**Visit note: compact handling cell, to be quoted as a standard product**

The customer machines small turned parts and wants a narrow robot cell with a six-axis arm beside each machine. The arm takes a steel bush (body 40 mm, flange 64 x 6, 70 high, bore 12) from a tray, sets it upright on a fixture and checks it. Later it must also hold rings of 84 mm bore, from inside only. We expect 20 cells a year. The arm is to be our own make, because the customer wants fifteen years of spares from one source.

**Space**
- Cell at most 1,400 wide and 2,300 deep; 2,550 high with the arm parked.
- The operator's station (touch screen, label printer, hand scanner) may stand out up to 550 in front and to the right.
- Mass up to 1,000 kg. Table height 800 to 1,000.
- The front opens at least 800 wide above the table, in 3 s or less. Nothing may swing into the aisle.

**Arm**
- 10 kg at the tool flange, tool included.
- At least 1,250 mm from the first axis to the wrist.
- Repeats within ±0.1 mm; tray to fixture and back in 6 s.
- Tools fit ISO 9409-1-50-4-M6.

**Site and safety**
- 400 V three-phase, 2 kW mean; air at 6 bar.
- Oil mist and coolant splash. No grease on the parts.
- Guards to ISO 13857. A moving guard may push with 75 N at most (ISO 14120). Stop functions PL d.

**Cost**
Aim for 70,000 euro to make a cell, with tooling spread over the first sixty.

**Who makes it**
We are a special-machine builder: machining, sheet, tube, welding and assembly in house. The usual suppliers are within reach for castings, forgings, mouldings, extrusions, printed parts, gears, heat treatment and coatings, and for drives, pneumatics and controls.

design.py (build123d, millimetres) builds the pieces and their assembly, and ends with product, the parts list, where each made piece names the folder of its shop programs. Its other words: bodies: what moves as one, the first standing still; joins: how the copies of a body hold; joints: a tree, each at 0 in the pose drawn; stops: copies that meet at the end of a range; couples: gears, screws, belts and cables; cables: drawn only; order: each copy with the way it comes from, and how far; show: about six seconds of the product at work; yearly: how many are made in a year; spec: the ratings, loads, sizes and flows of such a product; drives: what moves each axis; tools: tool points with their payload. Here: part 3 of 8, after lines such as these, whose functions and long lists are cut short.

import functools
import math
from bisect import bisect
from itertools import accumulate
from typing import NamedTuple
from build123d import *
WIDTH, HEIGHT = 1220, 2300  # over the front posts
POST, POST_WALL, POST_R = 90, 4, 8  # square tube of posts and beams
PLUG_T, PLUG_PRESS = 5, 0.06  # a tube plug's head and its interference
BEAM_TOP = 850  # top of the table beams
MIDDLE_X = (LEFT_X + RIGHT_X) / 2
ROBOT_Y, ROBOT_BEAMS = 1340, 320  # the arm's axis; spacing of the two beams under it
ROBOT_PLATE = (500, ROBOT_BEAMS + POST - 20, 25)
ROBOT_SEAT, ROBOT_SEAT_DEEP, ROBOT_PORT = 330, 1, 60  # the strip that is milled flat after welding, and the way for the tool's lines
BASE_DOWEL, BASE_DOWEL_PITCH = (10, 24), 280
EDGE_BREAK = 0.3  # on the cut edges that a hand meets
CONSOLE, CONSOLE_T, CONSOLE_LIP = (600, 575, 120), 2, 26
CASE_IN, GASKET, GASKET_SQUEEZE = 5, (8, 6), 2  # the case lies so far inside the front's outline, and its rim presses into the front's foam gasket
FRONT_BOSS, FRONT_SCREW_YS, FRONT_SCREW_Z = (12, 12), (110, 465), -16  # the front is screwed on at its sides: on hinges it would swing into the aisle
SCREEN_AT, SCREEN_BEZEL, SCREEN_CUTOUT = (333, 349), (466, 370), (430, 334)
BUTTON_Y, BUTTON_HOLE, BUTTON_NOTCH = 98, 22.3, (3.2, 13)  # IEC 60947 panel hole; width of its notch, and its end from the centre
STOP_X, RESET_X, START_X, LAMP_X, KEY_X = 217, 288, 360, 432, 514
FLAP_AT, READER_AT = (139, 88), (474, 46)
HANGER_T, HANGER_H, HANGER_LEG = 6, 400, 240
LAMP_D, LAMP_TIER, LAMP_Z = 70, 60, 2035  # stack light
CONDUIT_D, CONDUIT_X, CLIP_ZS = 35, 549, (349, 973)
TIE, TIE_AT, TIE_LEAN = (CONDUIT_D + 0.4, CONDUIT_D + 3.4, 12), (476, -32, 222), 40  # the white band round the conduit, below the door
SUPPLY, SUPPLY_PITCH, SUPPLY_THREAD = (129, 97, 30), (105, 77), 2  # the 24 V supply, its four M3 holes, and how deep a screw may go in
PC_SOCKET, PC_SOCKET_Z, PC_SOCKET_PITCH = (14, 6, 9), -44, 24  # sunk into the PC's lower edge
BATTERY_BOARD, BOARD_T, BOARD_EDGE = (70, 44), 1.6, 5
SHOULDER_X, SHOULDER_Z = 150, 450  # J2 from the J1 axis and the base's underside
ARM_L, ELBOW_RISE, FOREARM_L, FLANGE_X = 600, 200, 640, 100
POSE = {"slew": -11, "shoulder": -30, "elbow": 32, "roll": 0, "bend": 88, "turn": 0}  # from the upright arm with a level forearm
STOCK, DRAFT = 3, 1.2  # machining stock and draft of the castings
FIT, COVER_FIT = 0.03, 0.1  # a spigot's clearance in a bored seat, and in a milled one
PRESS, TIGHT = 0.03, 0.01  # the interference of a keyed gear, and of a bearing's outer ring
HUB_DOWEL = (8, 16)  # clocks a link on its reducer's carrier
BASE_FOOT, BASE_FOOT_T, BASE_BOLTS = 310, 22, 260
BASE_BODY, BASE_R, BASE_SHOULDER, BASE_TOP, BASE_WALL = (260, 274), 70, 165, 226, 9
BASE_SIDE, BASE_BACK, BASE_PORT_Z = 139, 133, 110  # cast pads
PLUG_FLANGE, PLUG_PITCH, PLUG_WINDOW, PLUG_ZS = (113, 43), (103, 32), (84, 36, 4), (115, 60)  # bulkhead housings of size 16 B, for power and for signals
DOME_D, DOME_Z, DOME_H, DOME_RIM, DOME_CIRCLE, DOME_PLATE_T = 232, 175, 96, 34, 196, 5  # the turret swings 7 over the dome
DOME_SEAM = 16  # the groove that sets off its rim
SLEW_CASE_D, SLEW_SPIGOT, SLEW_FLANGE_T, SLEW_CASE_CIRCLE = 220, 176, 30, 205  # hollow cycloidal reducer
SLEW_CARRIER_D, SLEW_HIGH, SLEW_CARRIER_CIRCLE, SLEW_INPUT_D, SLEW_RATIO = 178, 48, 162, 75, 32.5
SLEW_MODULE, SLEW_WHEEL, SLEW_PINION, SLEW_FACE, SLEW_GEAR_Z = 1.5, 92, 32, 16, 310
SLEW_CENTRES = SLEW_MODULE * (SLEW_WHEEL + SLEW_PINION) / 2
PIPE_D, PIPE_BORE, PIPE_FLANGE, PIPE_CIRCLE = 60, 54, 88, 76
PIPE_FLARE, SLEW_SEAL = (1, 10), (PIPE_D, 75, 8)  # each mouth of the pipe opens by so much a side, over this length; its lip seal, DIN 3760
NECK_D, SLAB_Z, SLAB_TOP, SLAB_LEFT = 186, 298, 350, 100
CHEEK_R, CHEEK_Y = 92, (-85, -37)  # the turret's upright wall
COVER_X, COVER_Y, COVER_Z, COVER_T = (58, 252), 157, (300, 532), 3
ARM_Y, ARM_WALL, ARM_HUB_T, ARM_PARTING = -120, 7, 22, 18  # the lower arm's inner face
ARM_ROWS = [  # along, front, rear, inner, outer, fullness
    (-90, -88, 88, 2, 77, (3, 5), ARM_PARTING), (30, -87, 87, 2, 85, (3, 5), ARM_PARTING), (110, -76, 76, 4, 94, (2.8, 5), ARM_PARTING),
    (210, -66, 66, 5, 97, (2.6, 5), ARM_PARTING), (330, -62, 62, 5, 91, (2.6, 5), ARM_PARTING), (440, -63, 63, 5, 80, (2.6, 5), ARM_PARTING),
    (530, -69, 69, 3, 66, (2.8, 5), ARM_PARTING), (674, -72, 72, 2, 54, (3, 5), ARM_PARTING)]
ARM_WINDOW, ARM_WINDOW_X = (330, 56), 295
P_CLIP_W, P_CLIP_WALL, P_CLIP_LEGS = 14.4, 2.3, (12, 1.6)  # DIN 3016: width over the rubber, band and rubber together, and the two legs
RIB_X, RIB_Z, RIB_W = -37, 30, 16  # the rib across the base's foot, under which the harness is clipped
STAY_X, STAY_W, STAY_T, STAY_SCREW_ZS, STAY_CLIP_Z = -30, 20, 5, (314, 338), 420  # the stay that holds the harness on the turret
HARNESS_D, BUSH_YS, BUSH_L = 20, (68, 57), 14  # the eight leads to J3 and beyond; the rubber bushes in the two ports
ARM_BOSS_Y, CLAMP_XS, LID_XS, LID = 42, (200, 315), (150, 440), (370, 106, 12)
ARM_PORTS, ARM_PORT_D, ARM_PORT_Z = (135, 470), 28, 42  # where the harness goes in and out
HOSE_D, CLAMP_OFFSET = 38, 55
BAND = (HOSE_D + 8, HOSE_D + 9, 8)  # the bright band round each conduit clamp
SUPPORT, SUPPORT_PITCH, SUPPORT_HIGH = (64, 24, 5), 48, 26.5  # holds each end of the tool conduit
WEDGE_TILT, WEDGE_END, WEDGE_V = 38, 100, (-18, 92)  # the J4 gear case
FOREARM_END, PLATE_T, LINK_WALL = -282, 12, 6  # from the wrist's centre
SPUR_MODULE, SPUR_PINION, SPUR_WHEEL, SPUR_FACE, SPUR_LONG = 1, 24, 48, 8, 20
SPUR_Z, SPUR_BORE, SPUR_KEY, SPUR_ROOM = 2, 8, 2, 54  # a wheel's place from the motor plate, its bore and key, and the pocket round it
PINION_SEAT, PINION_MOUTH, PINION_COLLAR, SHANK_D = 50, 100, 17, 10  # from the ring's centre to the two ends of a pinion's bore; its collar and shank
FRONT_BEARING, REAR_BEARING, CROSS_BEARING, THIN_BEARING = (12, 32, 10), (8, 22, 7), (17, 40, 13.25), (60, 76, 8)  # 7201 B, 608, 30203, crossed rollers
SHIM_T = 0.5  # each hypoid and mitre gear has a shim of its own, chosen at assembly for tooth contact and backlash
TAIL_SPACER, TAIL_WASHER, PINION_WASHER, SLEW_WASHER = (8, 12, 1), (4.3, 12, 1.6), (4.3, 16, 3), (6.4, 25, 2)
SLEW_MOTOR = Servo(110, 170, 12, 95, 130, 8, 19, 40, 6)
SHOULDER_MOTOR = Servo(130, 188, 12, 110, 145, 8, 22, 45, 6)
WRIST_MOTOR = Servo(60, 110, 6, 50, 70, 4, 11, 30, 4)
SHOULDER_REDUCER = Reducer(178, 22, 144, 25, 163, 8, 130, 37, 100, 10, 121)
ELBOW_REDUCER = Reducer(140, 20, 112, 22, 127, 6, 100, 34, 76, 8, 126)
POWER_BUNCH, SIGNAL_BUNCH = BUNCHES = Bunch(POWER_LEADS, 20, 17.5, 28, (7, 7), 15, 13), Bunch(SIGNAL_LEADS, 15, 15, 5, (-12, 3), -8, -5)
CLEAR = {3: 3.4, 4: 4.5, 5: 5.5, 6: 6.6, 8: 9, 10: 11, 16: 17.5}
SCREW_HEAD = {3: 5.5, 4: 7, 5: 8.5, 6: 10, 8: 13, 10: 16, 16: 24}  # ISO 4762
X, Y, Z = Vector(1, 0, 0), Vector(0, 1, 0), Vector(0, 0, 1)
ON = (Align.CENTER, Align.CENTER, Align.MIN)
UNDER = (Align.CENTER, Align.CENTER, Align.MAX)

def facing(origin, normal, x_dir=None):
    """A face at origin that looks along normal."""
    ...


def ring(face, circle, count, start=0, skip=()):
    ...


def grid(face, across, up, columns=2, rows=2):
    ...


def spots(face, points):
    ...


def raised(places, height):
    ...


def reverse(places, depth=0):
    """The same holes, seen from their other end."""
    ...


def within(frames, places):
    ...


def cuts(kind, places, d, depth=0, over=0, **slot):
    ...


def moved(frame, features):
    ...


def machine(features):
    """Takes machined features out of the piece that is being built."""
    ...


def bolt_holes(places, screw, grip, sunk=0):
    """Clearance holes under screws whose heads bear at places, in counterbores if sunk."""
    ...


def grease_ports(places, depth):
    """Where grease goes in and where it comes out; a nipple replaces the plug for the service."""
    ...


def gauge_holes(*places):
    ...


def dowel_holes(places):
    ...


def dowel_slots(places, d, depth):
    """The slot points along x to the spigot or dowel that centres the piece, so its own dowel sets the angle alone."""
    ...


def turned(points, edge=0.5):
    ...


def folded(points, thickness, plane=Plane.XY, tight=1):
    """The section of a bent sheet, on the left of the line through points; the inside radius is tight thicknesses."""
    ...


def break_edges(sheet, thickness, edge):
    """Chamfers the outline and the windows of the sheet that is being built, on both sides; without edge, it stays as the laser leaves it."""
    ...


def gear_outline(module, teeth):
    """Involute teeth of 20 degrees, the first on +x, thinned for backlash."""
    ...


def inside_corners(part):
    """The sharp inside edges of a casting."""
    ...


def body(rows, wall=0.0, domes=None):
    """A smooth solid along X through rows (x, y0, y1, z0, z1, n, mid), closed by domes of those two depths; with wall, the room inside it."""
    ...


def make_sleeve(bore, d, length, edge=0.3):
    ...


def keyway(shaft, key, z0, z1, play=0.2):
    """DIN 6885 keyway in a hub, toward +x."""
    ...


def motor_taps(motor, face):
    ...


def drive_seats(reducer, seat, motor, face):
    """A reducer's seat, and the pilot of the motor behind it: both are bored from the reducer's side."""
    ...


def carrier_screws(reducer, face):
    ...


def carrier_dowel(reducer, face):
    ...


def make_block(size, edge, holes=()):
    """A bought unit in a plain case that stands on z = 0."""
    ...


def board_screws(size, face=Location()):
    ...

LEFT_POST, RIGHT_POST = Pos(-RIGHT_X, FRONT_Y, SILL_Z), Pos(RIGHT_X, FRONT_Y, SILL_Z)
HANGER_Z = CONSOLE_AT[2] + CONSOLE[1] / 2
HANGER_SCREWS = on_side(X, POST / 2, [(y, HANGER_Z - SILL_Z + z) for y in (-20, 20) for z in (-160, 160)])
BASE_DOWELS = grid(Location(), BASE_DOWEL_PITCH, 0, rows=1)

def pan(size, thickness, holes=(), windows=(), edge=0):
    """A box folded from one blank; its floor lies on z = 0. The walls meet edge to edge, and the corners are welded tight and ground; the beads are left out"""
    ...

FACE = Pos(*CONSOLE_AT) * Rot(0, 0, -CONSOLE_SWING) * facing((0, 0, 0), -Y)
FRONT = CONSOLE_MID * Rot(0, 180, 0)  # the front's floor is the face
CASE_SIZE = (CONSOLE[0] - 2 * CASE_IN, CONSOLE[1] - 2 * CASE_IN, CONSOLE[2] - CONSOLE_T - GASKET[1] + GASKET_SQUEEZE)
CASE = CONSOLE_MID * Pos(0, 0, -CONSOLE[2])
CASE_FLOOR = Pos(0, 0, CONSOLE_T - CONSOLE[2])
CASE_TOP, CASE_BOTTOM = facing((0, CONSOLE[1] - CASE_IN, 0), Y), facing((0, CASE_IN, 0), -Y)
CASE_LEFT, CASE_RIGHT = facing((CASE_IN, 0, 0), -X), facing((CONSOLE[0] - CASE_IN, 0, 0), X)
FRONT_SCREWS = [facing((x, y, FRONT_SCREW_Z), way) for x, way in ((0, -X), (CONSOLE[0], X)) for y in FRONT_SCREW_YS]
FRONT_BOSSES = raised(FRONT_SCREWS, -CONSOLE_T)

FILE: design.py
PANEL_SCREWS = grid(Location(), SCREEN_CUTOUT[0] + 20, 240)
PC_SOCKETS = [Pos(x, 2 - SCREEN_CUTOUT[1] / 2, PC_SOCKET_Z) for x in (*(197 - k * PC_SOCKET_PITCH for k in range(8)), -133)]  # supply, six leads to the case, service socket, flap
FLAP_SCREWS = grid(Location(), 56, 124)
PANEL_HOLES, FLAP_HOLES = cuts("tap", reverse(PANEL_SCREWS), 4, 7), bolt_holes(raised(FLAP_SCREWS, 14), 4, 14)
BUTTONS_AT = [(x, BUTTON_Y) for x in (STOP_X, RESET_X, START_X, LAMP_X, KEY_X)] + [READER_AT]
MONITOR, SCANNER_DOCK = CASE_TOP * Pos(132, 62), CASE_TOP * Pos(476, 72)
PRINTER, GRIP, CARD_READER = CASE_BOTTOM * Pos(440, -66), CASE_LEFT * Pos(148, 60), CASE_LEFT * Pos(398, 50)
PAIR = grid(Location(), 50, 0, rows=1)  # every unit on the case is held by two screws from inside
PAIR_HOLES = cuts("tap", reverse(PAIR), 4, 9)
HANDLE_Z = -48
HANDLE_SCREWS = [CASE_RIGHT * Pos(y, HANDLE_Z) for y in (60, CONSOLE[1] - 60)]
CASE_PORTS = [CASE_BOTTOM * Pos(320, -66), CASE_TOP * Pos(40, 90), CASE_TOP * Pos(578, 100), CASE_BOTTOM * Pos(220, -42), CASE_BOTTOM * Pos(248, -42), CASE_TOP * Pos(40, 64)]
GROMMETS = ((CONDUIT_D, 42), (10, 16))  # bore and hole
CASE_HANGER_SCREWS = spots(CASE_FLOOR, [(x, CONSOLE[1] / 2 + y) for x in (110, 250) for y in (-160, 160)])
TERMINALS_AT, SUPPLY_AT = CASE_FLOOR * Pos(420, 420), CASE_FLOOR * Pos(420, 220)
SUPPLY_SCREWS = reverse(grid(Location(), *SUPPLY_PITCH))
SUPPLY_HOLES = cuts("tap", SUPPLY_SCREWS, 3, SUPPLY_THREAD + 1)
UNIT_SCREWS = raised(reverse(within([MONITOR, SCANNER_DOCK, PRINTER, GRIP, CARD_READER, TERMINALS_AT], PAIR)), CONSOLE_T)


def make_console_case(edge=EDGE_BREAK):
    holes = (bolt_holes(UNIT_SCREWS, 4, CONSOLE_T) + bolt_holes(raised(within(SUPPLY_AT, SUPPLY_SCREWS), CONSOLE_T), 3, CONSOLE_T) + bolt_holes(CASE_HANGER_SCREWS, 6, CONSOLE_T)
             + cuts("drill", [PRINTER, GRIP, CARD_READER], 12, CONSOLE_T)  # for their leads
             + cuts("drill", FRONT_BOSSES, FRONT_BOSS[0], CASE_IN)
             + bolt_holes(reverse(HANDLE_SCREWS, CONSOLE_T), 5, CONSOLE_T) + cuts("drill", CASE_PORTS[0], GROMMETS[0][1], CONSOLE_T) + cuts("drill", CASE_PORTS[1:], GROMMETS[1][1], CONSOLE_T))
    return pan(CASE_SIZE, CONSOLE_T, moved(CASE.inverse(), holes), edge=edge)


def make_console_front(edge=EDGE_BREAK):
    holes = (cuts("drill", spots(Location(), BUTTONS_AT), BUTTON_HOLE, CONSOLE_T) + bolt_holes(within(Pos(*SCREEN_AT), PANEL_SCREWS) + within(Pos(*FLAP_AT), FLAP_SCREWS), 4, CONSOLE_T)
             + bolt_holes(FRONT_SCREWS, 5, CONSOLE_T))
    windows = [(CONSOLE[0] / 2 - x, y - CONSOLE[1] / 2, *size, 3) for (x, y), size in ((SCREEN_AT, SCREEN_CUTOUT), (FLAP_AT, (42, 92)))]
    windows += [(CONSOLE[0] / 2 - x, y - CONSOLE[1] / 2 + BUTTON_NOTCH[1] / 2, *BUTTON_NOTCH, 0.3) for x, y in BUTTONS_AT]
    return pan((*CONSOLE[:2], CONSOLE_LIP), CONSOLE_T, moved(FRONT.inverse(), holes), windows, edge)


def make_console_gasket():
    wide, high = (side - 2 * CASE_IN + CONSOLE_T for side in CONSOLE[:2])
    with BuildPart() as gasket:
        with BuildSketch():
            Rectangle(wide, high)
            Rectangle(wide - 2 * GASKET[0], high - 2 * GASKET[0], mode=Mode.SUBTRACT)
        extrude(amount=-GASKET[1])
    return gasket.part


def make_front_boss():
    """Welded into the case's side. Its chamfer leads the front's lip on, and a screw then holds the lip against it."""
    d, long = FRONT_BOSS
    with BuildPart() as boss:
        turned([(0, -long), (d / 2, -long), (d / 2, 0), (0, 0)])
        machine(cuts("thread", Location(), 5, long))
    return boss.part


HANGER_CUTS = cuts("thread", within(FACE, raised(CASE_HANGER_SCREWS, -CONSOLE_T)), 6, HANGER_T)


def make_console_hanger(edge=EDGE_BREAK):
    """From the post's outer side to the console's back."""
    back, along = (FACE * Pos(0, 0, -CONSOLE[2])).position, Plane(FACE).x_dir
    knee = back + along * ((WIDTH / 2 - back.X) / along.X)
    end = knee + along * HANGER_LEG
    with BuildPart() as hanger:
        extrude(folded([(WIDTH / 2, POST - 8), (knee.X, knee.Y), (end.X, end.Y)], HANGER_T, Plane.XY.offset(HANGER_Z - HANGER_H / 2)), amount=HANGER_H, dir=Z)
        break_edges(hanger, HANGER_T, edge)
        machine(HANGER_CUTS + bolt_holes(within(RIGHT_POST, raised(HANGER_SCREWS, HANGER_T)), 6, HANGER_T))
    return hanger.part


HANDLE_D, HANDLE_WALL = 25, 5
HANDLE = CASE_RIGHT * Pos(0, HANDLE_Z, HANDLE_D / 2) * Rot(0, 90, 0)
HANDLE_CUTS = cuts("thread", [facing((HANDLE_D / 2, 0, z), X) for z in (60, CONSOLE[1] - 60)], 5, HANDLE_WALL + 0.5)


def make_console_handle():
    """The tube down the console's right side; it holds the touch pen."""
    with BuildPart() as handle:
        Cylinder(HANDLE_D / 2, CONSOLE[1] - 10, align=ON)
        Cylinder(HANDLE_D / 2 - HANDLE_WALL, CONSOLE[1], align=ON, mode=Mode.SUBTRACT)
        machine(HANDLE_CUTS)
    return handle.part


def make_handle_plug():
    r = (HANDLE_D + PLUG_PRESS) / 2 - HANDLE_WALL
    with BuildPart() as plug:
        turned([(0, -12), (r, -12), (r, 0), (HANDLE_D / 2, 0), (HANDLE_D / 2, 4), (0, 4)], 1)
    return plug.part

def make_touch_pen():
    grip = HANDLE_D / 2 - HANDLE_WALL + 0.2  # its soft end sticks in the tube
    with BuildPart() as pen:
        turned([(0, -28), (3, -28), (6, -12), (6, 0), (grip, 0), (grip, 30), (0, 30)])
    return pen.part


def make_panel_case():
    with BuildPart() as panel:
        add(make_block((*SCREEN_BEZEL, 12), 6, PANEL_HOLES))
        Box(SCREEN_CUTOUT[0] - 4, SCREEN_CUTOUT[1] - 4, 60, align=UNDER)
        with Locations((11, -4, 12)):
            Box(436, 304, 2, align=UNDER, mode=Mode.SUBTRACT)
        with Locations(PC_SOCKETS):
            Box(*PC_SOCKET, align=(Align.CENTER, Align.MIN, Align.CENTER), mode=Mode.SUBTRACT)
    return panel.part


def make_panel_frame():
    with BuildPart() as frame:
        with BuildSketch(Plane.XY.offset(10)):
            with Locations((11, -4)):
                Rectangle(436, 304)
            with Locations((0, -4)):
                Rectangle(392, 282, mode=Mode.SUBTRACT)
        extrude(amount=2)
    return frame.part


def make_screen(wide, high):
    with BuildPart() as screen:
        Box(wide, high, 1.5, align=ON)
    return screen.part


def make_bezel(d, high):
    """The front of a 22 mm panel device, with its threaded barrel."""
    with BuildPart() as bezel:
        turned([(0, -14), (11, -14), (11, 0), (d / 2, 0), (d / 2, high - 1.5), (d / 2 - 1.5, high), (11.5, high), (11.5, high - 3), (0, high - 3)], 0.3)
        Box(BUTTON_NOTCH[0] - 0.2, BUTTON_NOTCH[1] - 0.3, CONSOLE_T - 0.2, align=(Align.CENTER, Align.MIN, Align.MAX))
    return bezel.part


def make_square_bezel(wide, high):
    with BuildPart() as bezel:
        add(make_block((wide, high, 3), 3))
        add(make_bezel(29.5, 8))
    return bezel.part


def make_button_cap():
    with BuildPart() as cap:
        turned([(0, -3), (11.5, -3), (11.5, 0), (8, 1), (0, 1)], 0)
    return cap.part


def make_mushroom():
    with BuildPart() as head:
        turned([(0, -3), (11.5, -3), (11.5, 10), (20, 10), (20, 20), (16, 27), (8, 30), (0, 30)])
    return head.part


def make_panel_key():
    """The key in the mode switch, with its tag."""
    with BuildPart() as key:
        add(make_button_cap())
        with Locations((0, 0, 12)):
            Cylinder(12, 2.4, rotation=(0, 90, 0))
        with Locations(Pos(0, 0, 17) * Rot(0, 0, -46) * Pos(40, 0)):
            Box(82, 13, 2)
    return key.part


def make_contact_block():
    """The fixing ring and the contacts behind the panel."""
    with BuildPart() as block:
        turned([(11, -CONSOLE_T - 13), (14.5, -CONSOLE_T - 13), (14.5, -CONSOLE_T), (11, -CONSOLE_T)])
        with Locations((0, 0, -CONSOLE_T - 12.5)):
            Box(29.5, 38, 32, align=UNDER)
    return block.part


def make_flap_frame():
    with BuildPart() as frame:
        add(make_block((76, 145, 14), 8, FLAP_HOLES))
        Box(40, 90, 26, align=UNDER)
        with Locations((0, -52, 14)):
            Cylinder(15, 8, align=ON)
    return frame.part


def make_flap_lid():
    """It is hinged at the top, and has a key lock; the frame's knob holds its lower edge."""
    with BuildPart() as lid:
        with Locations((0, 0, 14)):
            add(make_block((64, 112, 5), 4))
        with Locations((0, 56, 14)):
            Box(38, 16, 5, align=ON)
        with Locations(facing((0, 60, 19), X)):
            Cylinder(3, 38)
        with Locations((0, -52, 14)):
            Cylinder(15.5, 5, align=ON, mode=Mode.SUBTRACT)
        with Locations((12, -8, 19)):
            Cylinder(6, 4, align=UNDER, mode=Mode.SUBTRACT)
            Cylinder(5, 4, align=UNDER)
            Box(1.5, 7, 3, align=UNDER, mode=Mode.SUBTRACT)
    return lid.part


def make_monitor():
    """A 9 inch monitor on its foot; its screen looks toward -y."""
    with BuildPart() as monitor:
        add(make_block((116, 60, 16), 8, PAIR_HOLES))
        with Locations((0, 0, 10)):
            Box(50, 20, 70, align=ON)
        with Locations(facing((-20, -10, 104), -Y)):
            add(make_block((214, 146, 24), 3))
    return monitor.part


def make_scanner_dock():
    with BuildPart() as dock:
        with BuildSketch(Plane.XZ.offset(-40)) as side:
            Polygon((-78, 0), (78, 0), (78, 66), (62, 72), (56, 44), (-14, 44), (-74, 34), align=None)
            fillet(side.vertices().filter_by(lambda v: v.Y > 1), 6)
        extrude(amount=80)
        machine(PAIR_HOLES)
    return dock.part


def make_hand_scanner():
    with BuildPart() as scanner:
        with BuildSketch(Plane.XZ.offset(-32)) as side:
            Polygon((-12, 44), (50, 44), (54, 84), (20, 102), (-8, 92), align=None)
            fillet(side.vertices().filter_by(lambda v: v.Y > 45), 16)
        extrude(amount=64)
        fillet(scanner.edges().filter_by(lambda e: abs(e.center().Y) > 31 and e.center().Z > 45), 8)
    return scanner.part


def make_enabling_grip():
    """A seam runs across its middle."""
    with BuildPart() as grip:
        add(make_block((170, 50, 30), 14, PAIR_HOLES))
        Box(1.5, 50, 30, align=ON, mode=Mode.SUBTRACT)
        Box(1.5, 48, 25, align=ON)
    return grip.part


def make_printer():
    """The black label printer under the console; z points down, its slot looks toward +y."""
    with BuildPart() as printer:
        Box(174, 70, 108, align=ON)
        fillet(printer.edges().filter_by(lambda e: e.center().Z > 1), 9)
        with Locations((0, 35, 52)):
            Box(104, 6, 34)
            Box(84, 16, 16, mode=Mode.SUBTRACT)
        machine(PAIR_HOLES)
    return printer.part


def make_lamp_foot():
    """The stack light's terminal base on its wall bracket; the axis is z, and the post lies toward +y."""
    with BuildPart() as foot:
        turned([(0, -46), (16, -46), (LAMP_D / 2, -30), (LAMP_D / 2, 0), (0, 0)])
        with Locations((-12, LAMP_D / 2 + 8, -20)):
            Box(36, 6, 66, align=(Align.CENTER, Align.MAX, Align.MAX))
            Box(36, LAMP_D / 2 + 8, 26, align=(Align.CENTER, Align.MAX, Align.MAX))
        machine(bolt_holes([facing((-12, LAMP_D / 2 + 2, -z), -Y) for z in (56, 76)], 4, 6))
    return foot.part


def make_lamp_tier(high):
    with BuildPart() as tier:
        turned([(0, 0), (LAMP_D / 2, 0), (LAMP_D / 2, 4), (LAMP_D / 2 - 1, 5), (LAMP_D / 2 - 1, high - 2), (LAMP_D / 2 - 3, high), (0, high)], 0)
        if high == LAMP_TIER:  # the lens is fluted
            with Locations((0, 0, 9)):
                with PolarLocations(LAMP_D / 2 + 0.4, 24):
                    Cylinder(2, high - 15, align=ON, mode=Mode.SUBTRACT)
    return tier.part


CONDUIT_TIE = Pos(*TIE_AT) * Rot(0, TIE_LEAN, 0)


def make_conduit_clip():
    r = CONDUIT_D / 2 + 1.5
    with BuildPart() as clip:
        with BuildSketch(Plane.XZ):
            with Locations((-26, r + 1)):
                Circle(r + 1)
            with Locations((-26, 0)):
                Rectangle(35, 2, align=Align.MIN)
            with Locations((-26, r + 1)):
                Circle(r - 1, mode=Mode.SUBTRACT)
        extrude(amount=7.5, both=True)
        machine(bolt_holes([Pos(0, 0, 2)], 4, 2))
    return clip.part


# ============================================================================ arm: the links' frames

BASE = Pos(MIDDLE_X, ROBOT_Y, BEAM_TOP + ROBOT_PLATE[2] - ROBOT_SEAT_DEEP) * Rot(0, 0, -90)  # x forward, y to the arm's left
TURRET = BASE * Rot(0, 0, POSE["slew"])
SHOULDER = TURRET * Pos(SHOULDER_X, 0, SHOULDER_Z) * Rot(0, POSE["shoulder"], 0)
ARM = SHOULDER * facing((0, ARM_Y, 0), -Y, Z)  # x along the lower arm, y to its rear, z out of its outer side
ELBOW = SHOULDER * Pos(0, 0, ARM_L) * Rot(0, POSE["elbow"], 0)
FOREARM = ELBOW * Pos(FOREARM_L, 0, ELBOW_RISE) * Rot(POSE["roll"], 0, 0)  # at the wrist's centre
HEAD = FOREARM * Rot(0, POSE["bend"], 0)
FLANGE = HEAD * facing((FLANGE_X, 0, 0), X, -Z) * Rot(0, 0, POSE["turn"])  # z out of the tool face

# ============================================================================ arm: base and J1

BASE_FEET = grid(Pos(0, 0, BASE_FOOT_T), BASE_BOLTS, BASE_BOLTS)
SLEW_SEAT = Pos(0, 0, BASE_TOP)
SIDE_PAD = facing((0, -BASE_SIDE, BASE_PORT_Z), -Y) * Rot(-DRAFT, 0, 0)
BACK_PAD = facing((-BASE_BACK, 0, BASE_PORT_Z), -X, -Y) * Rot(-DRAFT, 0, 0)
POWER_PLUG, SIGNAL_PLUG = PLUGS = [BACK_PAD * Pos(0, z - BASE_PORT_Z) for z in PLUG_ZS]
SIDE_SCREWS, PLUG_SCREWS = grid(Location(), 84, 50), grid(Location(), *PLUG_PITCH)
SLEW_CASE_SCREWS = ring(Location(), SLEW_CASE_CIRCLE, 12, 15)
BASE_DRAINS, BASE_PINS = ring(Pos(0, 0, BASE_TOP + STOCK), 140, 4, 45), grid(facing((0, 0, 0), -Z), 150, 292)  # both hold it on the mill's table
BASE_CLIPS = [facing((RIB_X, bunch.base_y, RIB_Z), -Z, side) for bunch, side in zip(BUNCHES, (Y, -Y))]
BASE_CLIP_SCREWS = [clip * Pos(bunch.reach, 0) for clip, bunch in zip(BASE_CLIPS, BUNCHES)]
BASE_JIG_CUTS = (cuts("drill", BASE_DRAINS, CLEAR[6], 32) + cuts("drill", SIDE_PAD, 36, 16) + gauge_holes(facing((BASE_BODY[0] / 2 + 2, 0, 190), X))
                 + cuts("thread", within(SIDE_PAD, SIDE_SCREWS), 6, 16) + cuts("thread", within(PLUGS, PLUG_SCREWS), 4, 16) + cuts("thread", BASE_CLIP_SCREWS, 5, BASE_WALL))
BASE_CUTS = (cuts("face", facing((0, 0, 0), -Z), 1.42 * BASE_FOOT, over=STOCK + 1) + cuts("face", SLEW_SEAT, SLEW_CASE_D + 14, over=STOCK + 1)
             + cuts("seat", SLEW_SEAT, SLEW_SPIGOT, 9) + cuts("tap", within(SLEW_SEAT, SLEW_CASE_SCREWS), 8, 18)
             + cuts("sink", BASE_FEET, 32, over=STOCK + 1) + cuts("drill", reverse(BASE_FEET, BASE_FOOT_T), CLEAR[16], BASE_FOOT_T)
             + cuts("drill", BASE_PINS, CLEAR[6], BASE_FOOT_T + STOCK) + cuts("ream", reverse(BASE_DOWELS), BASE_DOWEL[0] + 0.02, BASE_DOWEL[1] / 2 + 1, STOCK))


def base_shape(wall, bottom, top):
    """The base's tower, or with wall the room in it."""
    lean = 2 * math.tan(math.radians(DRAFT))
    with BuildPart() as tower:
        for z in (bottom, BASE_SHOULDER - wall / 2):
            with BuildSketch(Plane.XY.offset(z)):
                RectangleRounded(*(side - 2 * wall - lean * z for side in BASE_BODY), BASE_R - wall)
        with BuildSketch(Plane.XY.offset(top)):
            RectangleRounded(SLEW_CASE_D + 4 - wall, SLEW_CASE_D + 4 - wall, SLEW_CASE_D / 2 - wall)
        loft(ruled=True)
        fillet(tower.edges().filter_by_position(Axis.Z, BASE_SHOULDER - wall, BASE_SHOULDER + 1), 20)
    return tower.part


@functools.cache
def base_outside():
    lean = BASE_PORT_Z * math.tan(math.radians(DRAFT))
    with BuildPart() as base:
        with BuildSketch(Plane.XY.offset(-STOCK)):
            RectangleRounded(BASE_FOOT, BASE_FOOT, 26)
        extrude(amount=BASE_FOOT_T + 2 * STOCK - 1, taper=3)
        add(base_shape(0, 0, BASE_TOP + STOCK))
        with BuildSketch():  # pads for the dome and the two connectors, and the nose under the reducer
            with Locations((0, 20 - BASE_SIDE - lean)):
                RectangleRounded(112, 40, 8)
            with Locations((20 - BASE_BACK - lean, 0)):
                RectangleRounded(40, PLUG_FLANGE[0] + 13, 6)
        extrude(amount=BASE_PORT_Z + 44, taper=DRAFT)
        with BuildSketch():
            with Locations((BASE_BODY[0] / 2 - 16, 0)):
                RectangleRounded(44, 108, 14)
        extrude(amount=BASE_TOP - 14, taper=DRAFT)
        fillet(inside_corners(base.part), 3)
    return base.part


@functools.cache
def base_core():
    with BuildPart() as core:
        add(base_shape(BASE_WALL, -STOCK, BASE_TOP - 26))
        extrude(core.faces().sort_by(Axis.Z)[0], amount=35, taper=5)
        with Locations((0, 0, BASE_SHOULDER)):
            Cone(50, 47, 90, align=ON)
        for plug in PLUGS:  # these two touch the mould, and leave the connectors' windows
            with BuildSketch(plug):
                RectangleRounded(*PLUG_WINDOW)
            extrude(amount=-20)
        with BuildSketch(Plane.XZ):  # the rib for the harness's clips
            with Locations((RIB_X, RIB_Z + BASE_WALL / 2)):
                RectangleRounded(RIB_W, BASE_WALL, 2)
        extrude(amount=BASE_FOOT / 2, both=True, mode=Mode.SUBTRACT)
        fillet(core.edges(Select.NEW), 3)
    return core.part


def make_base():
    with BuildPart() as base:
        add(base_outside())
        add(base_core(), mode=Mode.SUBTRACT)
        machine(BASE_JIG_CUTS + BASE_CUTS)
    return base.part


DOME = SIDE_PAD * Pos(0, DOME_Z - BASE_PORT_Z, DOME_PLATE_T)  # on the dome plate's outer face
DOME_PORT = Pos(0, BASE_PORT_Z - DOME_Z)
DOME_SCREWS = ring(Location(), DOME_CIRCLE, 4, 45)
CELL_BOX, BATTERY_AT = Pos(0, 56), Pos(0, -12)
CELL_SCREWS = grid(Location(), 80, 0, rows=1)
DOME_PLATE_CUTS = cuts("thread", DOME_SCREWS, 5, DOME_PLATE_T) + cuts("thread", within(CELL_BOX, CELL_SCREWS) + board_screws(BATTERY_BOARD, BATTERY_AT), 3, DOME_PLATE_T)


def make_dome_plate():
    with BuildPart() as plate:
        Cylinder(DOME_D / 2, DOME_PLATE_T, align=UNDER)
        machine(cuts("drill", DOME_PORT, 40, DOME_PLATE_T) + bolt_holes(within(DOME_PORT, SIDE_SCREWS), 6, DOME_PLATE_T) + DOME_PLATE_CUTS)
    return plate.part


def make_dome():
    """Covers the encoder cells and their board."""
    with BuildPart() as dome:
        for wall, mode in ((0, Mode.ADD), (COVER_T, Mode.SUBTRACT)):
            with BuildSketch(Plane.XZ) as half:
                Polygon((0, 0), (DOME_D / 2 - wall, 0), (DOME_D / 2 - wall - 1, DOME_RIM - wall / 2), (30, DOME_H - wall), (0, DOME_H - wall), align=None)
                fillet(half.vertices().filter_by(lambda v: v.X > 1 and v.Y > 1), 26 - wall)
            revolve(axis=Axis.Z, mode=mode)
        with Locations((0, 0, DOME_SEAM)):
            add(make_sleeve(DOME_D - 3, DOME_D + 2, 2, 0), mode=Mode.SUBTRACT)
        with Locations(DOME_SCREWS):
            Cylinder(9, DOME_RIM + 8, align=ON)
        machine(bolt_holes(raised(DOME_SCREWS, 6), 5, 6, DOME_H))
    return dome.part


def make_cell_box():
    with BuildPart() as box:
        add(make_block((68, 64, 19), 3))
        Box(90, 14, 3, align=ON)
        machine(bolt_holes(raised(CELL_SCREWS, 3), 3, 3))
    return box.part


def make_base_connector():
    """Heavy connector, size 16 B: the bulkhead housing, the insert in the base's window, and the hood, whose cable leaves toward +x."""
    with BuildPart() as plug:
        add(make_block((*PLUG_FLANGE, 5), 4, bolt_holes(raised(PLUG_SCREWS, 5), 4, 5)))
        add(make_block((94, PLUG_FLANGE[1] - 1, 90), 8))
        Box(PLUG_WINDOW[0] - 7, PLUG_WINDOW[1] - 2, 18, align=UNDER)
    return plug.part


def clip_eye(clip, bunch):
    """The middle of a bunch in its P-clip."""
    return (clip * Pos(0, 0, bunch.d / 2 + P_CLIP_WALL)).position


def make_p_clip(bunch):
    """It lies on z = 0 round a bunch that runs along y, and its screw draws it shut. Band and rubber are drawn as one"""
    wide, thick = P_CLIP_LEGS
    with BuildPart() as clip:
        with BuildSketch():
            SlotCenterPoint((bunch.reach / 2, 0), (bunch.reach, 0), wide)
        extrude(amount=thick)
        with Locations(facing(clip_eye(Location(), bunch), Y)):
            Cylinder(bunch.d / 2 + P_CLIP_WALL, P_CLIP_W)
            Cylinder(bunch.d / 2, P_CLIP_W, mode=Mode.SUBTRACT)
        machine(bolt_holes([Pos(bunch.reach, 0, thick)], 5, thick))
    return clip.part


SLEW_CARRIER_SCREWS = ring(Location(), SLEW_CARRIER_CIRCLE, 12, skip=(6, 10, 11))  # none at the pinion or under the cheek
SLEW_CARRIER_HOLES = cuts("tap", raised(SLEW_CARRIER_SCREWS, SLEW_HIGH), 8, 20)
SLEW_DOWEL = ring(Pos(0, 0, SLEW_HIGH), SLEW_CARRIER_CIRCLE, 1, 300)
PIPE_FACE = facing((0, 0, -8), -Z)
PIPE_SCREWS = ring(Location(), PIPE_CIRCLE, 4)
SLEW_CASE_HOLES = cuts("thread", within(PIPE_FACE, PIPE_SCREWS), 4, 8)


def make_slew_case():
    bore, spigot = SLEW_CARRIER_D / 2 + 0.05, (SLEW_SPIGOT - FIT) / 2
    with BuildPart() as case:
        turned([(PIPE_D / 2 + 0.05, -8), (spigot, -8), (spigot, 0), (SLEW_CASE_D / 2, 0), (SLEW_CASE_D / 2, SLEW_FLANGE_T), (bore + 6, SLEW_FLANGE_T), (bore + 6, SLEW_HIGH - 5),
                (bore, SLEW_HIGH - 5), (bore, 27), (bore + 3, 24), (bore + 3, 12), (bore, 9), (bore, 3), (spigot - 8, 3), (spigot - 8, 0), (PIPE_D / 2 + 0.05, 0)])
        machine(bolt_holes(raised(SLEW_CASE_SCREWS, SLEW_FLANGE_T), 8, SLEW_FLANGE_T) + SLEW_CASE_HOLES)
    return case.part


def make_slew_carrier():
    r, bore = (SLEW_CARRIER_D - FIT) / 2, SLEW_INPUT_D / 2 + 3.05
    with BuildPart() as carrier:
        turned([(bore, 4), (r, 4), (r, 9), (r + 3, 12), (r + 3, 24), (r, 27), (r, SLEW_HIGH), (bore, SLEW_HIGH), (bore, 30.1), (bore + 3, 30.1), (bore + 3, 19.9), (bore, 19.9)])
        machine(SLEW_CARRIER_HOLES + dowel_holes(SLEW_DOWEL))
    return carrier.part


def make_slew_input():
    """The reducer's hollow centre gear, with a keyed seat for the wheel."""
    r, bore, seat = SLEW_INPUT_D / 2, PIPE_D / 2 + 1, SLEW_GEAR_Z - BASE_TOP
    with BuildPart() as shaft:
        turned([(bore, 4), (r + 3, 4), (r + 3, 20), (r + 6, 20), (r + 6, 30), (r + 3, 30), (r + 3, seat), (r + PRESS / 2, seat), (r + PRESS / 2, seat + SLEW_FACE), (bore, seat + SLEW_FACE)])
        with Locations((r + 3.2, 0, seat)):
            Box(6, 8, SLEW_FACE - 2, align=(Align.MAX, Align.CENTER, Align.MIN))
    return shaft.part


def gear_blank(module, teeth, face, bore, hub=0, length=0):
    tip = module * (teeth + 2) / 2
    return [(bore / 2, 0), (tip, 0), (tip, face), *([(hub / 2 + 1, face), (hub / 2, face + 1), (hub / 2, length), (bore / 2, length)] if hub else [(bore / 2, face)])]


class Gear(NamedTuple):
    module: float
    teeth: int
    face: float
    bore: float
    key: float = 0
    hub: float = 0
    length: float = 0
    edge: float = 0.5

    def blank(self):
        return gear_blank(self.module, self.teeth, self.face, self.bore, self.hub, self.length)


SLEW_WHEEL_GEAR = Gear(SLEW_MODULE, SLEW_WHEEL, SLEW_FACE, SLEW_INPUT_D, 8)
# These three slide onto keyed shafts, and an end screw draws each to its shoulder: no force goes through a motor's bearings.
SLEW_PINION_GEAR = Gear(SLEW_MODULE, SLEW_PINION, SLEW_FACE + 6, SLEW_MOTOR.shaft, SLEW_MOTOR.key, 32, SLAB_TOP - SLEW_GEAR_Z - 3)
MOTOR_PINION_GEAR = Gear(SPUR_MODULE, SPUR_PINION, SPUR_LONG + 2, WRIST_MOTOR.shaft, WRIST_MOTOR.key, 19, PLATE_T + SPUR_LONG - 1)
SPUR_WHEEL_GEAR = Gear(SPUR_MODULE, SPUR_WHEEL, SPUR_FACE, SPUR_BORE, SPUR_KEY, 17, SPUR_LONG, 0.3)


def on_motor(gear):
    """A pinion's place on its rotor: the hub ends at the shaft's shoulder."""
    return Pos(0, 0, -4 - gear.length)


def spur_gear(gear):
    with BuildPart() as wheel:
        turned(gear.blank(), gear.edge)
        extrude(gear_outline(gear.module, gear.teeth), amount=gear.face + gear.length, dir=Z, mode=Mode.INTERSECT)
        keyway(gear.bore, gear.key, 0, max(gear.face, gear.length))
    return wheel.part


def make_slew_wheel():
    return spur_gear(SLEW_WHEEL_GEAR)


def make_slew_pinion():
    return spur_gear(SLEW_PINION_GEAR)


def make_motor_pinion():
    return spur_gear(MOTOR_PINION_GEAR)


def make_spur_wheel():
    return spur_gear(SPUR_WHEEL_GEAR)


PIPE_L = SLAB_TOP + 4 - (BASE_TOP - 8)
SLEW_PIPE = [(PIPE_BORE / 2 + PIPE_FLARE[0], -PIPE_L), (PIPE_D / 2, -PIPE_L), (PIPE_D / 2, 0), (PIPE_FLANGE / 2, 0), (PIPE_FLANGE / 2, 5), (PIPE_BORE / 2 + PIPE_FLARE[0], 5),
             (PIPE_BORE / 2, 5 - PIPE_FLARE[1]), (PIPE_BORE / 2, PIPE_FLARE[1] - PIPE_L)]
SLEW_PIPE_CUTS = bolt_holes(raised(PIPE_SCREWS, 5), 4, 5)


def make_slew_pipe():
    """Keeps the harness off the turning centre gear; a lead that strays to its wall slides on PTFE, and meets no edge."""
    with BuildPart() as pipe:
        turned(SLEW_PIPE, 0.8)
        machine(SLEW_PIPE_CUTS)
    return pipe.part


# ============================================================================ arm: turret and J2

NECK_Z = BASE_TOP + SLEW_HIGH - 3
NECK_FACE, SLAB_FACE = facing((0, 0, NECK_Z), -Z), Pos(0, 0, SLAB_TOP)
SLEW_MOTOR_FACE = Pos(-SLEW_CENTRES, 0, SLAB_TOP) * Rot(0, 0, 90)
SHOULDER_SEAT = facing((SHOULDER_X, CHEEK_Y[0], SHOULDER_Z), -Y)
SHOULDER_MOTOR_FACE = facing((SHOULDER_X, CHEEK_Y[1], SHOULDER_Z), Y, -X)
TURRET_SCREWS = raised(SLEW_CARRIER_SCREWS, SLAB_TOP - 13)
NOSE_X = SHOULDER_X + CHEEK_R + 1  # machined for the cover
COVER_SCREWS = spots(facing((NOSE_X, -20, 0), X), [(0, 314), (0, 338)])
COVER_POSTS = spots(SHOULDER_MOTOR_FACE, [(35, -74), (-74, 35)])  # two hollow posts carry the cover's far end
EYE_FACE = Pos(SHOULDER_X, CHEEK_Y[1] - 14, SHOULDER_Z + CHEEK_R - 2)
SLEW_PORTS = spots(SLAB_FACE, [(48, 20), (-30, 46)])
SHOULDER_PORTS = [SHOULDER_MOTOR_FACE * Rot(0, 0, angle) * facing((CHEEK_R, 0, -12), X) for angle in (20, 65)]
SLAB_SIDE = Vector(-156, -64), Vector(-40, -108)  # its rear right edge
SLAB_WAY = (SLAB_SIDE[0] - SLAB_SIDE[1]).normalized()
TURRET_SUPPORT = facing(SLAB_SIDE[0] - SLAB_WAY * 56 + Z * SLAB_Z, Z.cross(SLAB_WAY), SLAB_WAY) * Rot(DRAFT, 0, 0) * Pos(0, -27)
SUPPORT_SCREWS = grid(Location(), SUPPORT_PITCH, 0, rows=1)
STAY = facing((0, SLAB_LEFT, SLAB_Z), Y, -X) * Rot(-DRAFT, 0, 0) * Pos(0, -SLAB_Z, STAY_T)  # the stay's outer face: x to the turret's rear, y up
STAY_SCREWS = spots(Location(), [(-STAY_X, z) for z in STAY_SCREW_ZS])
STAY_CLIPS = [facing((-bunch.stay_x, STAY_CLIP_Z, 0), Z, side) for bunch, side in zip(BUNCHES, (-X, X))]
STAY_CLIP_SCREWS = [clip * Pos(bunch.reach, 0) for clip, bunch in zip(STAY_CLIPS, BUNCHES)]
STAY_CUTS = cuts("thread", STAY_CLIP_SCREWS, 5, STAY_T)
TURRET_JIG_CUTS = (grease_ports(SLEW_PORTS, SLAB_TOP - SLEW_GEAR_Z - SLEW_FACE) + grease_ports(SHOULDER_PORTS, CHEEK_R - SHOULDER_MOTOR.pilot / 2 + 2)
                   + cuts("tap", within(TURRET_SUPPORT, SUPPORT_SCREWS) + within(STAY, raised(STAY_SCREWS, -STAY_T)), 6, 13)
                   + gauge_holes(Rot(0, 0, 15) * facing((NECK_D / 2, 0, NECK_Z + 12), X), facing((SHOULDER_X + CHEEK_R, CHEEK_Y[0] + 10, SHOULDER_Z), X)))
JUNCTION, JUNCTION_SCREWS = (60, 36, 44), grid(Location(), 46, 0, rows=1)  # a block of harness plugs
TURRET_JUNCTION = Pos(6, 62, SLAB_TOP)
TIE_HOLES = [facing((x, y, SLAB_Z), -Z) for x, y in ((210, -8), (105, 46), (110, -8), (-66, -82))]  # hold it on the mill's table, then take cable ties
GEAR_ROOM = SLEW_MODULE * (SLEW_WHEEL + 2) + 4
TURRET_CUTS = (cuts("face", NECK_FACE, NECK_D + 6, over=STOCK + 1) + cuts("seat", NECK_FACE, SLEW_CARRIER_D, 3)
               + cuts("pocket", NECK_FACE, GEAR_ROOM, SLEW_GEAR_Z + SLEW_FACE + 3 - NECK_Z)
               + dowel_slots(reverse(within(SLEW_SEAT, SLEW_DOWEL)), HUB_DOWEL[0], HUB_DOWEL[1] / 2 + 1)
               + cuts("drill", reverse(raised(SLEW_CARRIER_SCREWS, NECK_Z + 3)), CLEAR[8], SLAB_TOP - 13 - NECK_Z - 3)
               + cuts("drill", TIE_HOLES, CLEAR[6], SLAB_TOP + STOCK - SLAB_Z)
               + cuts("face", SLEW_MOTOR_FACE, 156, over=STOCK + 1) + cuts("face", Pos(-10, 28, SLAB_TOP), 144, over=STOCK + 1)
               + cuts("seat", SLEW_MOTOR_FACE, SLEW_MOTOR.pilot, 4) + motor_taps(SLEW_MOTOR, SLEW_MOTOR_FACE)
               + cuts("pocket", SLEW_MOTOR_FACE, SLEW_MODULE * (SLEW_PINION + 2) + 5, SLAB_TOP - SLEW_GEAR_Z + 7)
               + cuts("seat", SLAB_FACE, *SLEW_SEAL[1:]) + cuts("pocket", SLAB_FACE, PIPE_D + 6, 24) + cuts("sink", TURRET_SCREWS, 14.5, over=17)
               + cuts("tap", within(TURRET_JUNCTION, JUNCTION_SCREWS), 4, 9)
               + cuts("face", SHOULDER_SEAT, 2 * CHEEK_R + 4, over=9) + cuts("face", SHOULDER_MOTOR_FACE, 2 * CHEEK_R + 4, over=9)
               + drive_seats(SHOULDER_REDUCER, SHOULDER_SEAT, SHOULDER_MOTOR, SHOULDER_MOTOR_FACE)
               + cuts("sink", COVER_SCREWS, 20, over=8) + cuts("tap", COVER_SCREWS + COVER_POSTS, 5, 12)
               + cuts("sink", EYE_FACE, 28, over=4) + cuts("tap", EYE_FACE, 10, 19))


def turret_core():
    """The gear room, with stock, and its print below."""
    with BuildPart() as core:
        with Locations((0, 0, NECK_Z - STOCK)):
            Cone(GEAR_ROOM / 2 - 4, GEAR_ROOM / 2 - 7, SLEW_GEAR_Z + SLEW_FACE - NECK_Z, align=ON)
            Cone(GEAR_ROOM / 2 - 7, GEAR_ROOM / 2 - 4, 35, align=UNDER)
    return core.part


@functools.cache
def turret_outside():
    front, lean = NOSE_X + 4, math.tan(math.radians(DRAFT))
    with BuildPart() as turret:
        with BuildSketch(Plane.XY.offset(SLAB_Z)) as plan:
            Polygon(*SLAB_SIDE, (100, -108), (135, -100), (front, -100), (front, 4), (50, SLAB_LEFT), (-40, SLAB_LEFT), (-156, 64), align=None)
            fillet(plan.vertices().group_by(Axis.X)[-1], 4)
            fillet(plan.vertices().filter_by(lambda v: v.X < SHOULDER_X), 12)
        extrude(amount=SLAB_TOP + STOCK - SLAB_Z, taper=DRAFT)
        fillet(turret.edges().group_by(Axis.Z)[-1], 2)
        with Locations((0, 0, SLAB_Z)):
            Cone(NECK_D / 2, NECK_D / 2 + 1, SLAB_Z - NECK_Z + STOCK, align=UNDER)
        with BuildPart() as cheek:
            with BuildSketch(Plane.XZ):
                with BuildLine():
                    top = CenterArc((SHOULDER_X, SHOULDER_Z), CHEEK_R, DRAFT, 180 - DRAFT - 8)
                    Polyline(top @ 1, (SHOULDER_X - CHEEK_R - 18, SLAB_Z + 10), (SHOULDER_X + CHEEK_R + lean * (SHOULDER_Z - SLAB_Z - 10), SLAB_Z + 10), top @ 0)
                make_face()
            extrude(amount=120)
            with BuildSketch(Plane.XY.offset(SLAB_Z)):
                with Locations((SHOULDER_X, sum(CHEEK_Y) / 2)):
                    Rectangle(400, CHEEK_Y[1] - CHEEK_Y[0] + 2 * STOCK + 2 * lean * (SHOULDER_Z + CHEEK_R - SLAB_Z))
            extrude(amount=300, taper=DRAFT, mode=Mode.INTERSECT)
        fillet(inside_corners(turret.part), 3)
    return turret.part


def make_turret():
    with BuildPart() as turret:
        add(turret_outside())
        add(turret_core(), mode=Mode.SUBTRACT)
        machine(TURRET_CUTS + TURRET_JIG_CUTS)
    return turret.part


def make_eye_bolt():
    """DIN 580 M10, 115 kg at a slant. It lifts the turret at assembly. The whole arm hangs from two legs, one here and one a strap round the elbow's barrel:
    its centre of gravity lies between and below them, and the eye takes about 80 kg."""
    with BuildPart() as eye:
        turned([(0, -17), (5, -17), (5, 0), (12.5, 0), (10, 8), (0, 8)])
        with Locations(Pos(0, 0, 22.6) * Rot(0, 90, 0)):
            Torus(17.5, 5)
    return eye.part


def make_junction():
    with BuildPart() as block:
        add(make_block((JUNCTION[0], 14, 4), 3, bolt_holes(raised(JUNCTION_SCREWS, 4), 4, 4)))
        add(make_block((JUNCTION[1], JUNCTION[1], JUNCTION[2]), 4))
    return block.part


def make_harness_stay():
    """Its arm carries the clips at the end of the J1 loop, and the leads pass under it to the junction."""
    rear, tip = STAY_W / 2 - STAY_X, STAY_CLIP_SCREWS[0].position.X - 7.5
    foot, top = STAY_SCREW_ZS[0] - STAY_W / 2, STAY_CLIP_Z + STAY_W / 2
    with BuildPart() as stay:
        with BuildSketch() as outline:
            Polygon((rear, foot), (rear, top), (tip, top), (tip, top - STAY_W), (rear - STAY_W, top - STAY_W), (rear - STAY_W, foot), align=None)
            fillet(outline.vertices(), 4)
        extrude(amount=-STAY_T)
        machine(bolt_holes(STAY_SCREWS, 6, STAY_T) + STAY_CUTS)
    return stay.part


def make_shoulder_cover():
    """The soft-edged hood over the J2 motor, open to the cheek, below and behind."""
    left = CHEEK_Y[1] + 9
    with BuildPart() as cover:
        for wall, mode in ((0, Mode.ADD), (COVER_T, Mode.SUBTRACT)):
            with BuildPart(mode=mode) as hood:
                for y, drop in ((left - wall, 0), (COVER_Y - wall, 10)):
                    with BuildSketch(Plane.XZ.offset(-y)):
                        with Locations((sum(COVER_X) / 2, (sum(COVER_Z) - drop / 2) / 2)):
                            RectangleRounded(COVER_X[1] - COVER_X[0] - 2 * wall - drop, COVER_Z[1] - COVER_Z[0] - 2 * wall - 1.5 * drop, 26 - wall)
                loft()
                fillet(hood.edges().group_by(Axis.Y)[-1], 22 - wall)
        with Locations((NOSE_X + 0.5, left, SLAB_Z - 1)):  # clear of the slab
            Box(220, 122, SLAB_TOP + 6 - SLAB_Z, align=(Align.MAX, Align.MIN, Align.MIN), mode=Mode.SUBTRACT)
        with Locations((NOSE_X + 5, left, SLAB_Z - 1)):
            Box(20, 42, SLAB_TOP + 6 - SLAB_Z, align=(Align.MAX, Align.MIN, Align.MIN), mode=Mode.SUBTRACT)
        with Locations((COVER_X[0] - 1, left, SLAB_Z)):  # the way for the motor's leads
            Box(24, COVER_Y - left - 8, 190, align=(Align.MIN, Align.MIN, Align.MIN), mode=Mode.SUBTRACT)
        with Locations((COVER_X[1], left, SLAB_Z + 4)):  # the lap with the two screw bosses
            Box(COVER_T + 1, 46, 60, align=(Align.MAX, Align.MIN, Align.MIN))
        with Locations(COVER_SCREWS):
            Cylinder(7, COVER_X[1] - NOSE_X, align=ON)
        with Locations(COVER_POSTS):
            Cylinder(7.5, COVER_Y - CHEEK_Y[1] - 2, align=ON)
        machine(bolt_holes(raised(COVER_SCREWS, COVER_X[1] - NOSE_X), 5, COVER_X[1] - NOSE_X) + bolt_holes(raised(COVER_POSTS, 10), 5, 10, COVER_Y - CHEEK_Y[1]))
    return cover.part


# ============================================================================ arm: lower arm

ARM_HUBS = ((SHOULDER_REDUCER, 0), (ELBOW_REDUCER, ARM_L))
ARM_SCREWS = [carrier_screws(reducer, Pos(x, 0, ARM_HUB_T)) for reducer, x in ARM_HUBS]
LID_SCREWS, CLAMP_SCREWS = ([facing((x, y, 0), -Z) for x in xs for y in (-ARM_BOSS_Y, ARM_BOSS_Y)] for xs in (LID_XS, CLAMP_XS))
ARM_PORT_FACES = [facing((x, 80, ARM_PORT_Z), Y) for x in ARM_PORTS]
BUSHES = [facing((x, y - BUSH_L / 2, ARM_PORT_Z), Y) for x, y in zip(ARM_PORTS, BUSH_YS)]
ARM_DOWELS = [place for reducer, x in ARM_HUBS for place in carrier_dowel(reducer, Pos(x, 0, 2))]
ARM_CUTS = ([cut for (reducer, x), screws in zip(ARM_HUBS, ARM_SCREWS) for cut in
             cuts("face", facing((x, 0, 0), -Z), reducer.carrier + 36, over=STOCK + 1) + cuts("seat", facing((x, 0, 0), -Z), reducer.carrier, 2)
             + cuts("drill", reverse(screws, ARM_HUB_T - 2), CLEAR[reducer.out_screw], ARM_HUB_T - 2) + cuts("sink", screws, SCREW_HEAD[reducer.out_screw] + 3, over=78)]
            + cuts("sink", LID_SCREWS + CLAMP_SCREWS, 24, over=STOCK + 1) + dowel_slots(reverse(ARM_DOWELS), HUB_DOWEL[0], HUB_DOWEL[1] / 2 + 1))

ARM_TIES = [screw for hub in ARM_SCREWS for screw in hub[::2]]  # every other screw hole also holds the casting on the mill's table
ARM_TIE_CUTS = cuts("pin", reverse(ARM_TIES, ARM_HUB_T), 14, 8, STOCK + 1)  # room for those screws' heads
ARM_JIG_CUTS = (cuts("tap", LID_SCREWS + CLAMP_SCREWS, 5, 14) + cuts("drill", ARM_PORT_FACES, ARM_PORT_D, 48)
                + gauge_holes(*(facing((x, y, ARM_PARTING), -Y) for x, y in ((0, ARM_ROWS[1][1]), (ARM_L, ARM_ROWS[-1][1])))))


@functools.cache
def arm_outside():
    with BuildPart() as arm:
        add(body(ARM_ROWS, domes=(90, 74)))
        for reducer, x in ARM_HUBS:
            with Locations((x, 0, -STOCK)):
                Cone(reducer.carrier / 2 + 12, reducer.carrier / 2 + 14, ARM_PARTING, align=ON)
        with Locations([Pos(place.position.X, place.position.Y, -STOCK) for place in LID_SCREWS + CLAMP_SCREWS]):
            Cone(9, 10, ARM_PARTING, align=ON)
    return arm.part


@functools.cache
def arm_prints():
    """The core stands in the long window and in the middle of each hub."""
    with BuildPart() as prints:
        with BuildSketch(Plane.XY.offset(ARM_PARTING + 8)):
            with Locations((ARM_WINDOW_X, 0)):
                SlotOverall(*ARM_WINDOW)
            with Locations(*[(x, 0) for _, x in ARM_HUBS]):
                Circle(22)
        extrude(amount=-55, taper=2)
    return prints.part


@functools.cache
def arm_core():
    with BuildPart() as core:
        add(body(ARM_ROWS, ARM_WALL, domes=(90, 74)))
        for reducer, x in ARM_HUBS:
            with Locations((x, 0, 0)):
                Cylinder(reducer.carrier / 2 + 24, ARM_HUB_T + 2, align=ON, mode=Mode.SUBTRACT)
        with Locations([Pos(place.position.X, place.position.Y, 0) for place in LID_SCREWS + CLAMP_SCREWS]):
            Cylinder(8, 21, align=ON, mode=Mode.SUBTRACT)
        add(arm_prints())
    return core.part


def make_lower_arm():
    with BuildPart() as arm:
        add(arm_outside())
        add(arm_core(), mode=Mode.SUBTRACT)
        machine(ARM_CUTS + ARM_TIE_CUTS + ARM_JIG_CUTS)
    return arm.part


def make_arm_lid():
    """Closes the lower arm's window."""
    with BuildPart() as lid:
        with BuildSketch():
            with Locations((ARM_WINDOW_X, 0)):
                RectangleRounded(*LID[:2], 30)
        extrude(amount=-LID[2])
        with BuildSketch():
            with Locations((ARM_WINDOW_X, 0)):
                SlotOverall(ARM_WINDOW[0] + 20, ARM_WINDOW[1] + 10)
        extrude(amount=COVER_T - LID[2], mode=Mode.SUBTRACT)
        machine(bolt_holes(raised(LID_SCREWS, LID[2] - 6), 5, LID[2], 6) + bolt_holes(raised(CLAMP_SCREWS, LID[2]), 5, LID[2]))
    return lid.part


CLAMPS = [facing((x, 0, -LID[2]), -Z, way) for x, way in zip(CLAMP_XS, (X, -X))]
CLAMP_EYE = Pos(0, -CLAMP_OFFSET - 15, HOSE_D / 2 + 8) * Rot(0, 0, 40)


def make_conduit_clamp():
    """Its eye is slit, and a steel band closes it."""
    with BuildPart() as clamp:
        with Locations((0, -12, 0)):
            Box(20, 2 * ARM_BOSS_Y + 40, 6, align=ON)
        with Locations((0, CLAMP_EYE.position.Y, 0)):
            Cylinder(8, 8, align=ON)
        with Locations(CLAMP_EYE * Rot(0, 90, 0)):
            Cylinder(HOSE_D / 2 + 4, 20)
            Cylinder(HOSE_D / 2 + 0.5, 20, mode=Mode.SUBTRACT)
            with Locations((0, 0, -BAND[2] / 2 - 0.3)):  # the band's way through the foot
                add(make_sleeve(BAND[0], BAND[1] + 1, BAND[2] + 0.6, 0), mode=Mode.SUBTRACT)
        with Locations(CLAMP_EYE):
            Box(22, 3, HOSE_D, align=ON, mode=Mode.SUBTRACT)
        machine(bolt_holes(grid(Pos(0, 0, 6), 0, 2 * ARM_BOSS_Y, columns=1), 5, 6))
    return clamp.part


def make_conduit_support():
    """Grips the corrugations of a conduit that runs along x."""
    with BuildPart() as support:
        add(make_block(SUPPORT, 4, bolt_holes(raised(SUPPORT_SCREWS, SUPPORT[2]), 6, SUPPORT[2])))
        with Locations(Pos(0, 0, SUPPORT_HIGH) * Rot(0, 90, 0)):
            Cylinder(SUPPORT_HIGH - SUPPORT[2] + 2, SUPPORT[1])
            Cylinder(CONDUIT_D / 2, SUPPORT[1], mode=Mode.SUBTRACT)
    return support.part


# ============================================================================ arm: the wrist drives' common pieces
# Each hypoid pinion is one piece with its shaft. A matched pair of bearings stands back to back right behind its head, drawn tight by a nut on the bench.
# The nut locks itself. This unit slides into the housing against its shim, a lock ring clamps it, the mesh is looked at, and a brass-tipped screw is set on the ring's thread.
# At peak torque the thrust is 3.6 to 3.9 kN, the front bearing takes 3.2 kN of its static 3.8, and the J6 pinion gives way 0.15, with 330 MPa in its neck.
# The tails of the two long shafts float in the motor plate, so warming doesn't move the mesh, and a motor comes off without touching it.
# A lip seal in each of their lock rings closes the hypoid room, and two more close the spur gears' case; they go over the keys on a fitting sleeve.

MOTOR_HOLE = SPUR_MODULE * (SPUR_PINION + 2) + 2
BEND_REACH = -FOREARM_END - PLATE_T  # from the motor plate to the J5 axis
REACHES = (WEDGE_END, BEND_REACH, BEND_REACH)
PAIR_FRONT, PAIR_BACK = PINION_SEAT + SHIM_T, PINION_SEAT + SHIM_T + 2 * FRONT_BEARING[2]  # from the ring's centre
WHEEL_SEATS = (Pos(0, 0, SPUR_Z), Pos(0, 0, SPUR_Z + SPUR_LONG) * Rot(180, 0, 0))  # the J6 wheel is turned round, to pass its neighbour
TAIL_Z = SPUR_Z - TAIL_SPACER[2] - REAR_BEARING[2]
TAILS = (SPUR_Z, TAIL_Z, TAIL_Z)  # where each end washer bears
END_DRAW = 1  # a shaft ends so far short of its end washer, so that the screw clamps the wheel
PINION_THREAD = WEDGE_END - PAIR_BACK - SPUR_Z - SPUR_LONG


def tail_hole(tail):
    return cuts("tap", facing((0, 0, tail + END_DRAW), -Z), 4, 11)
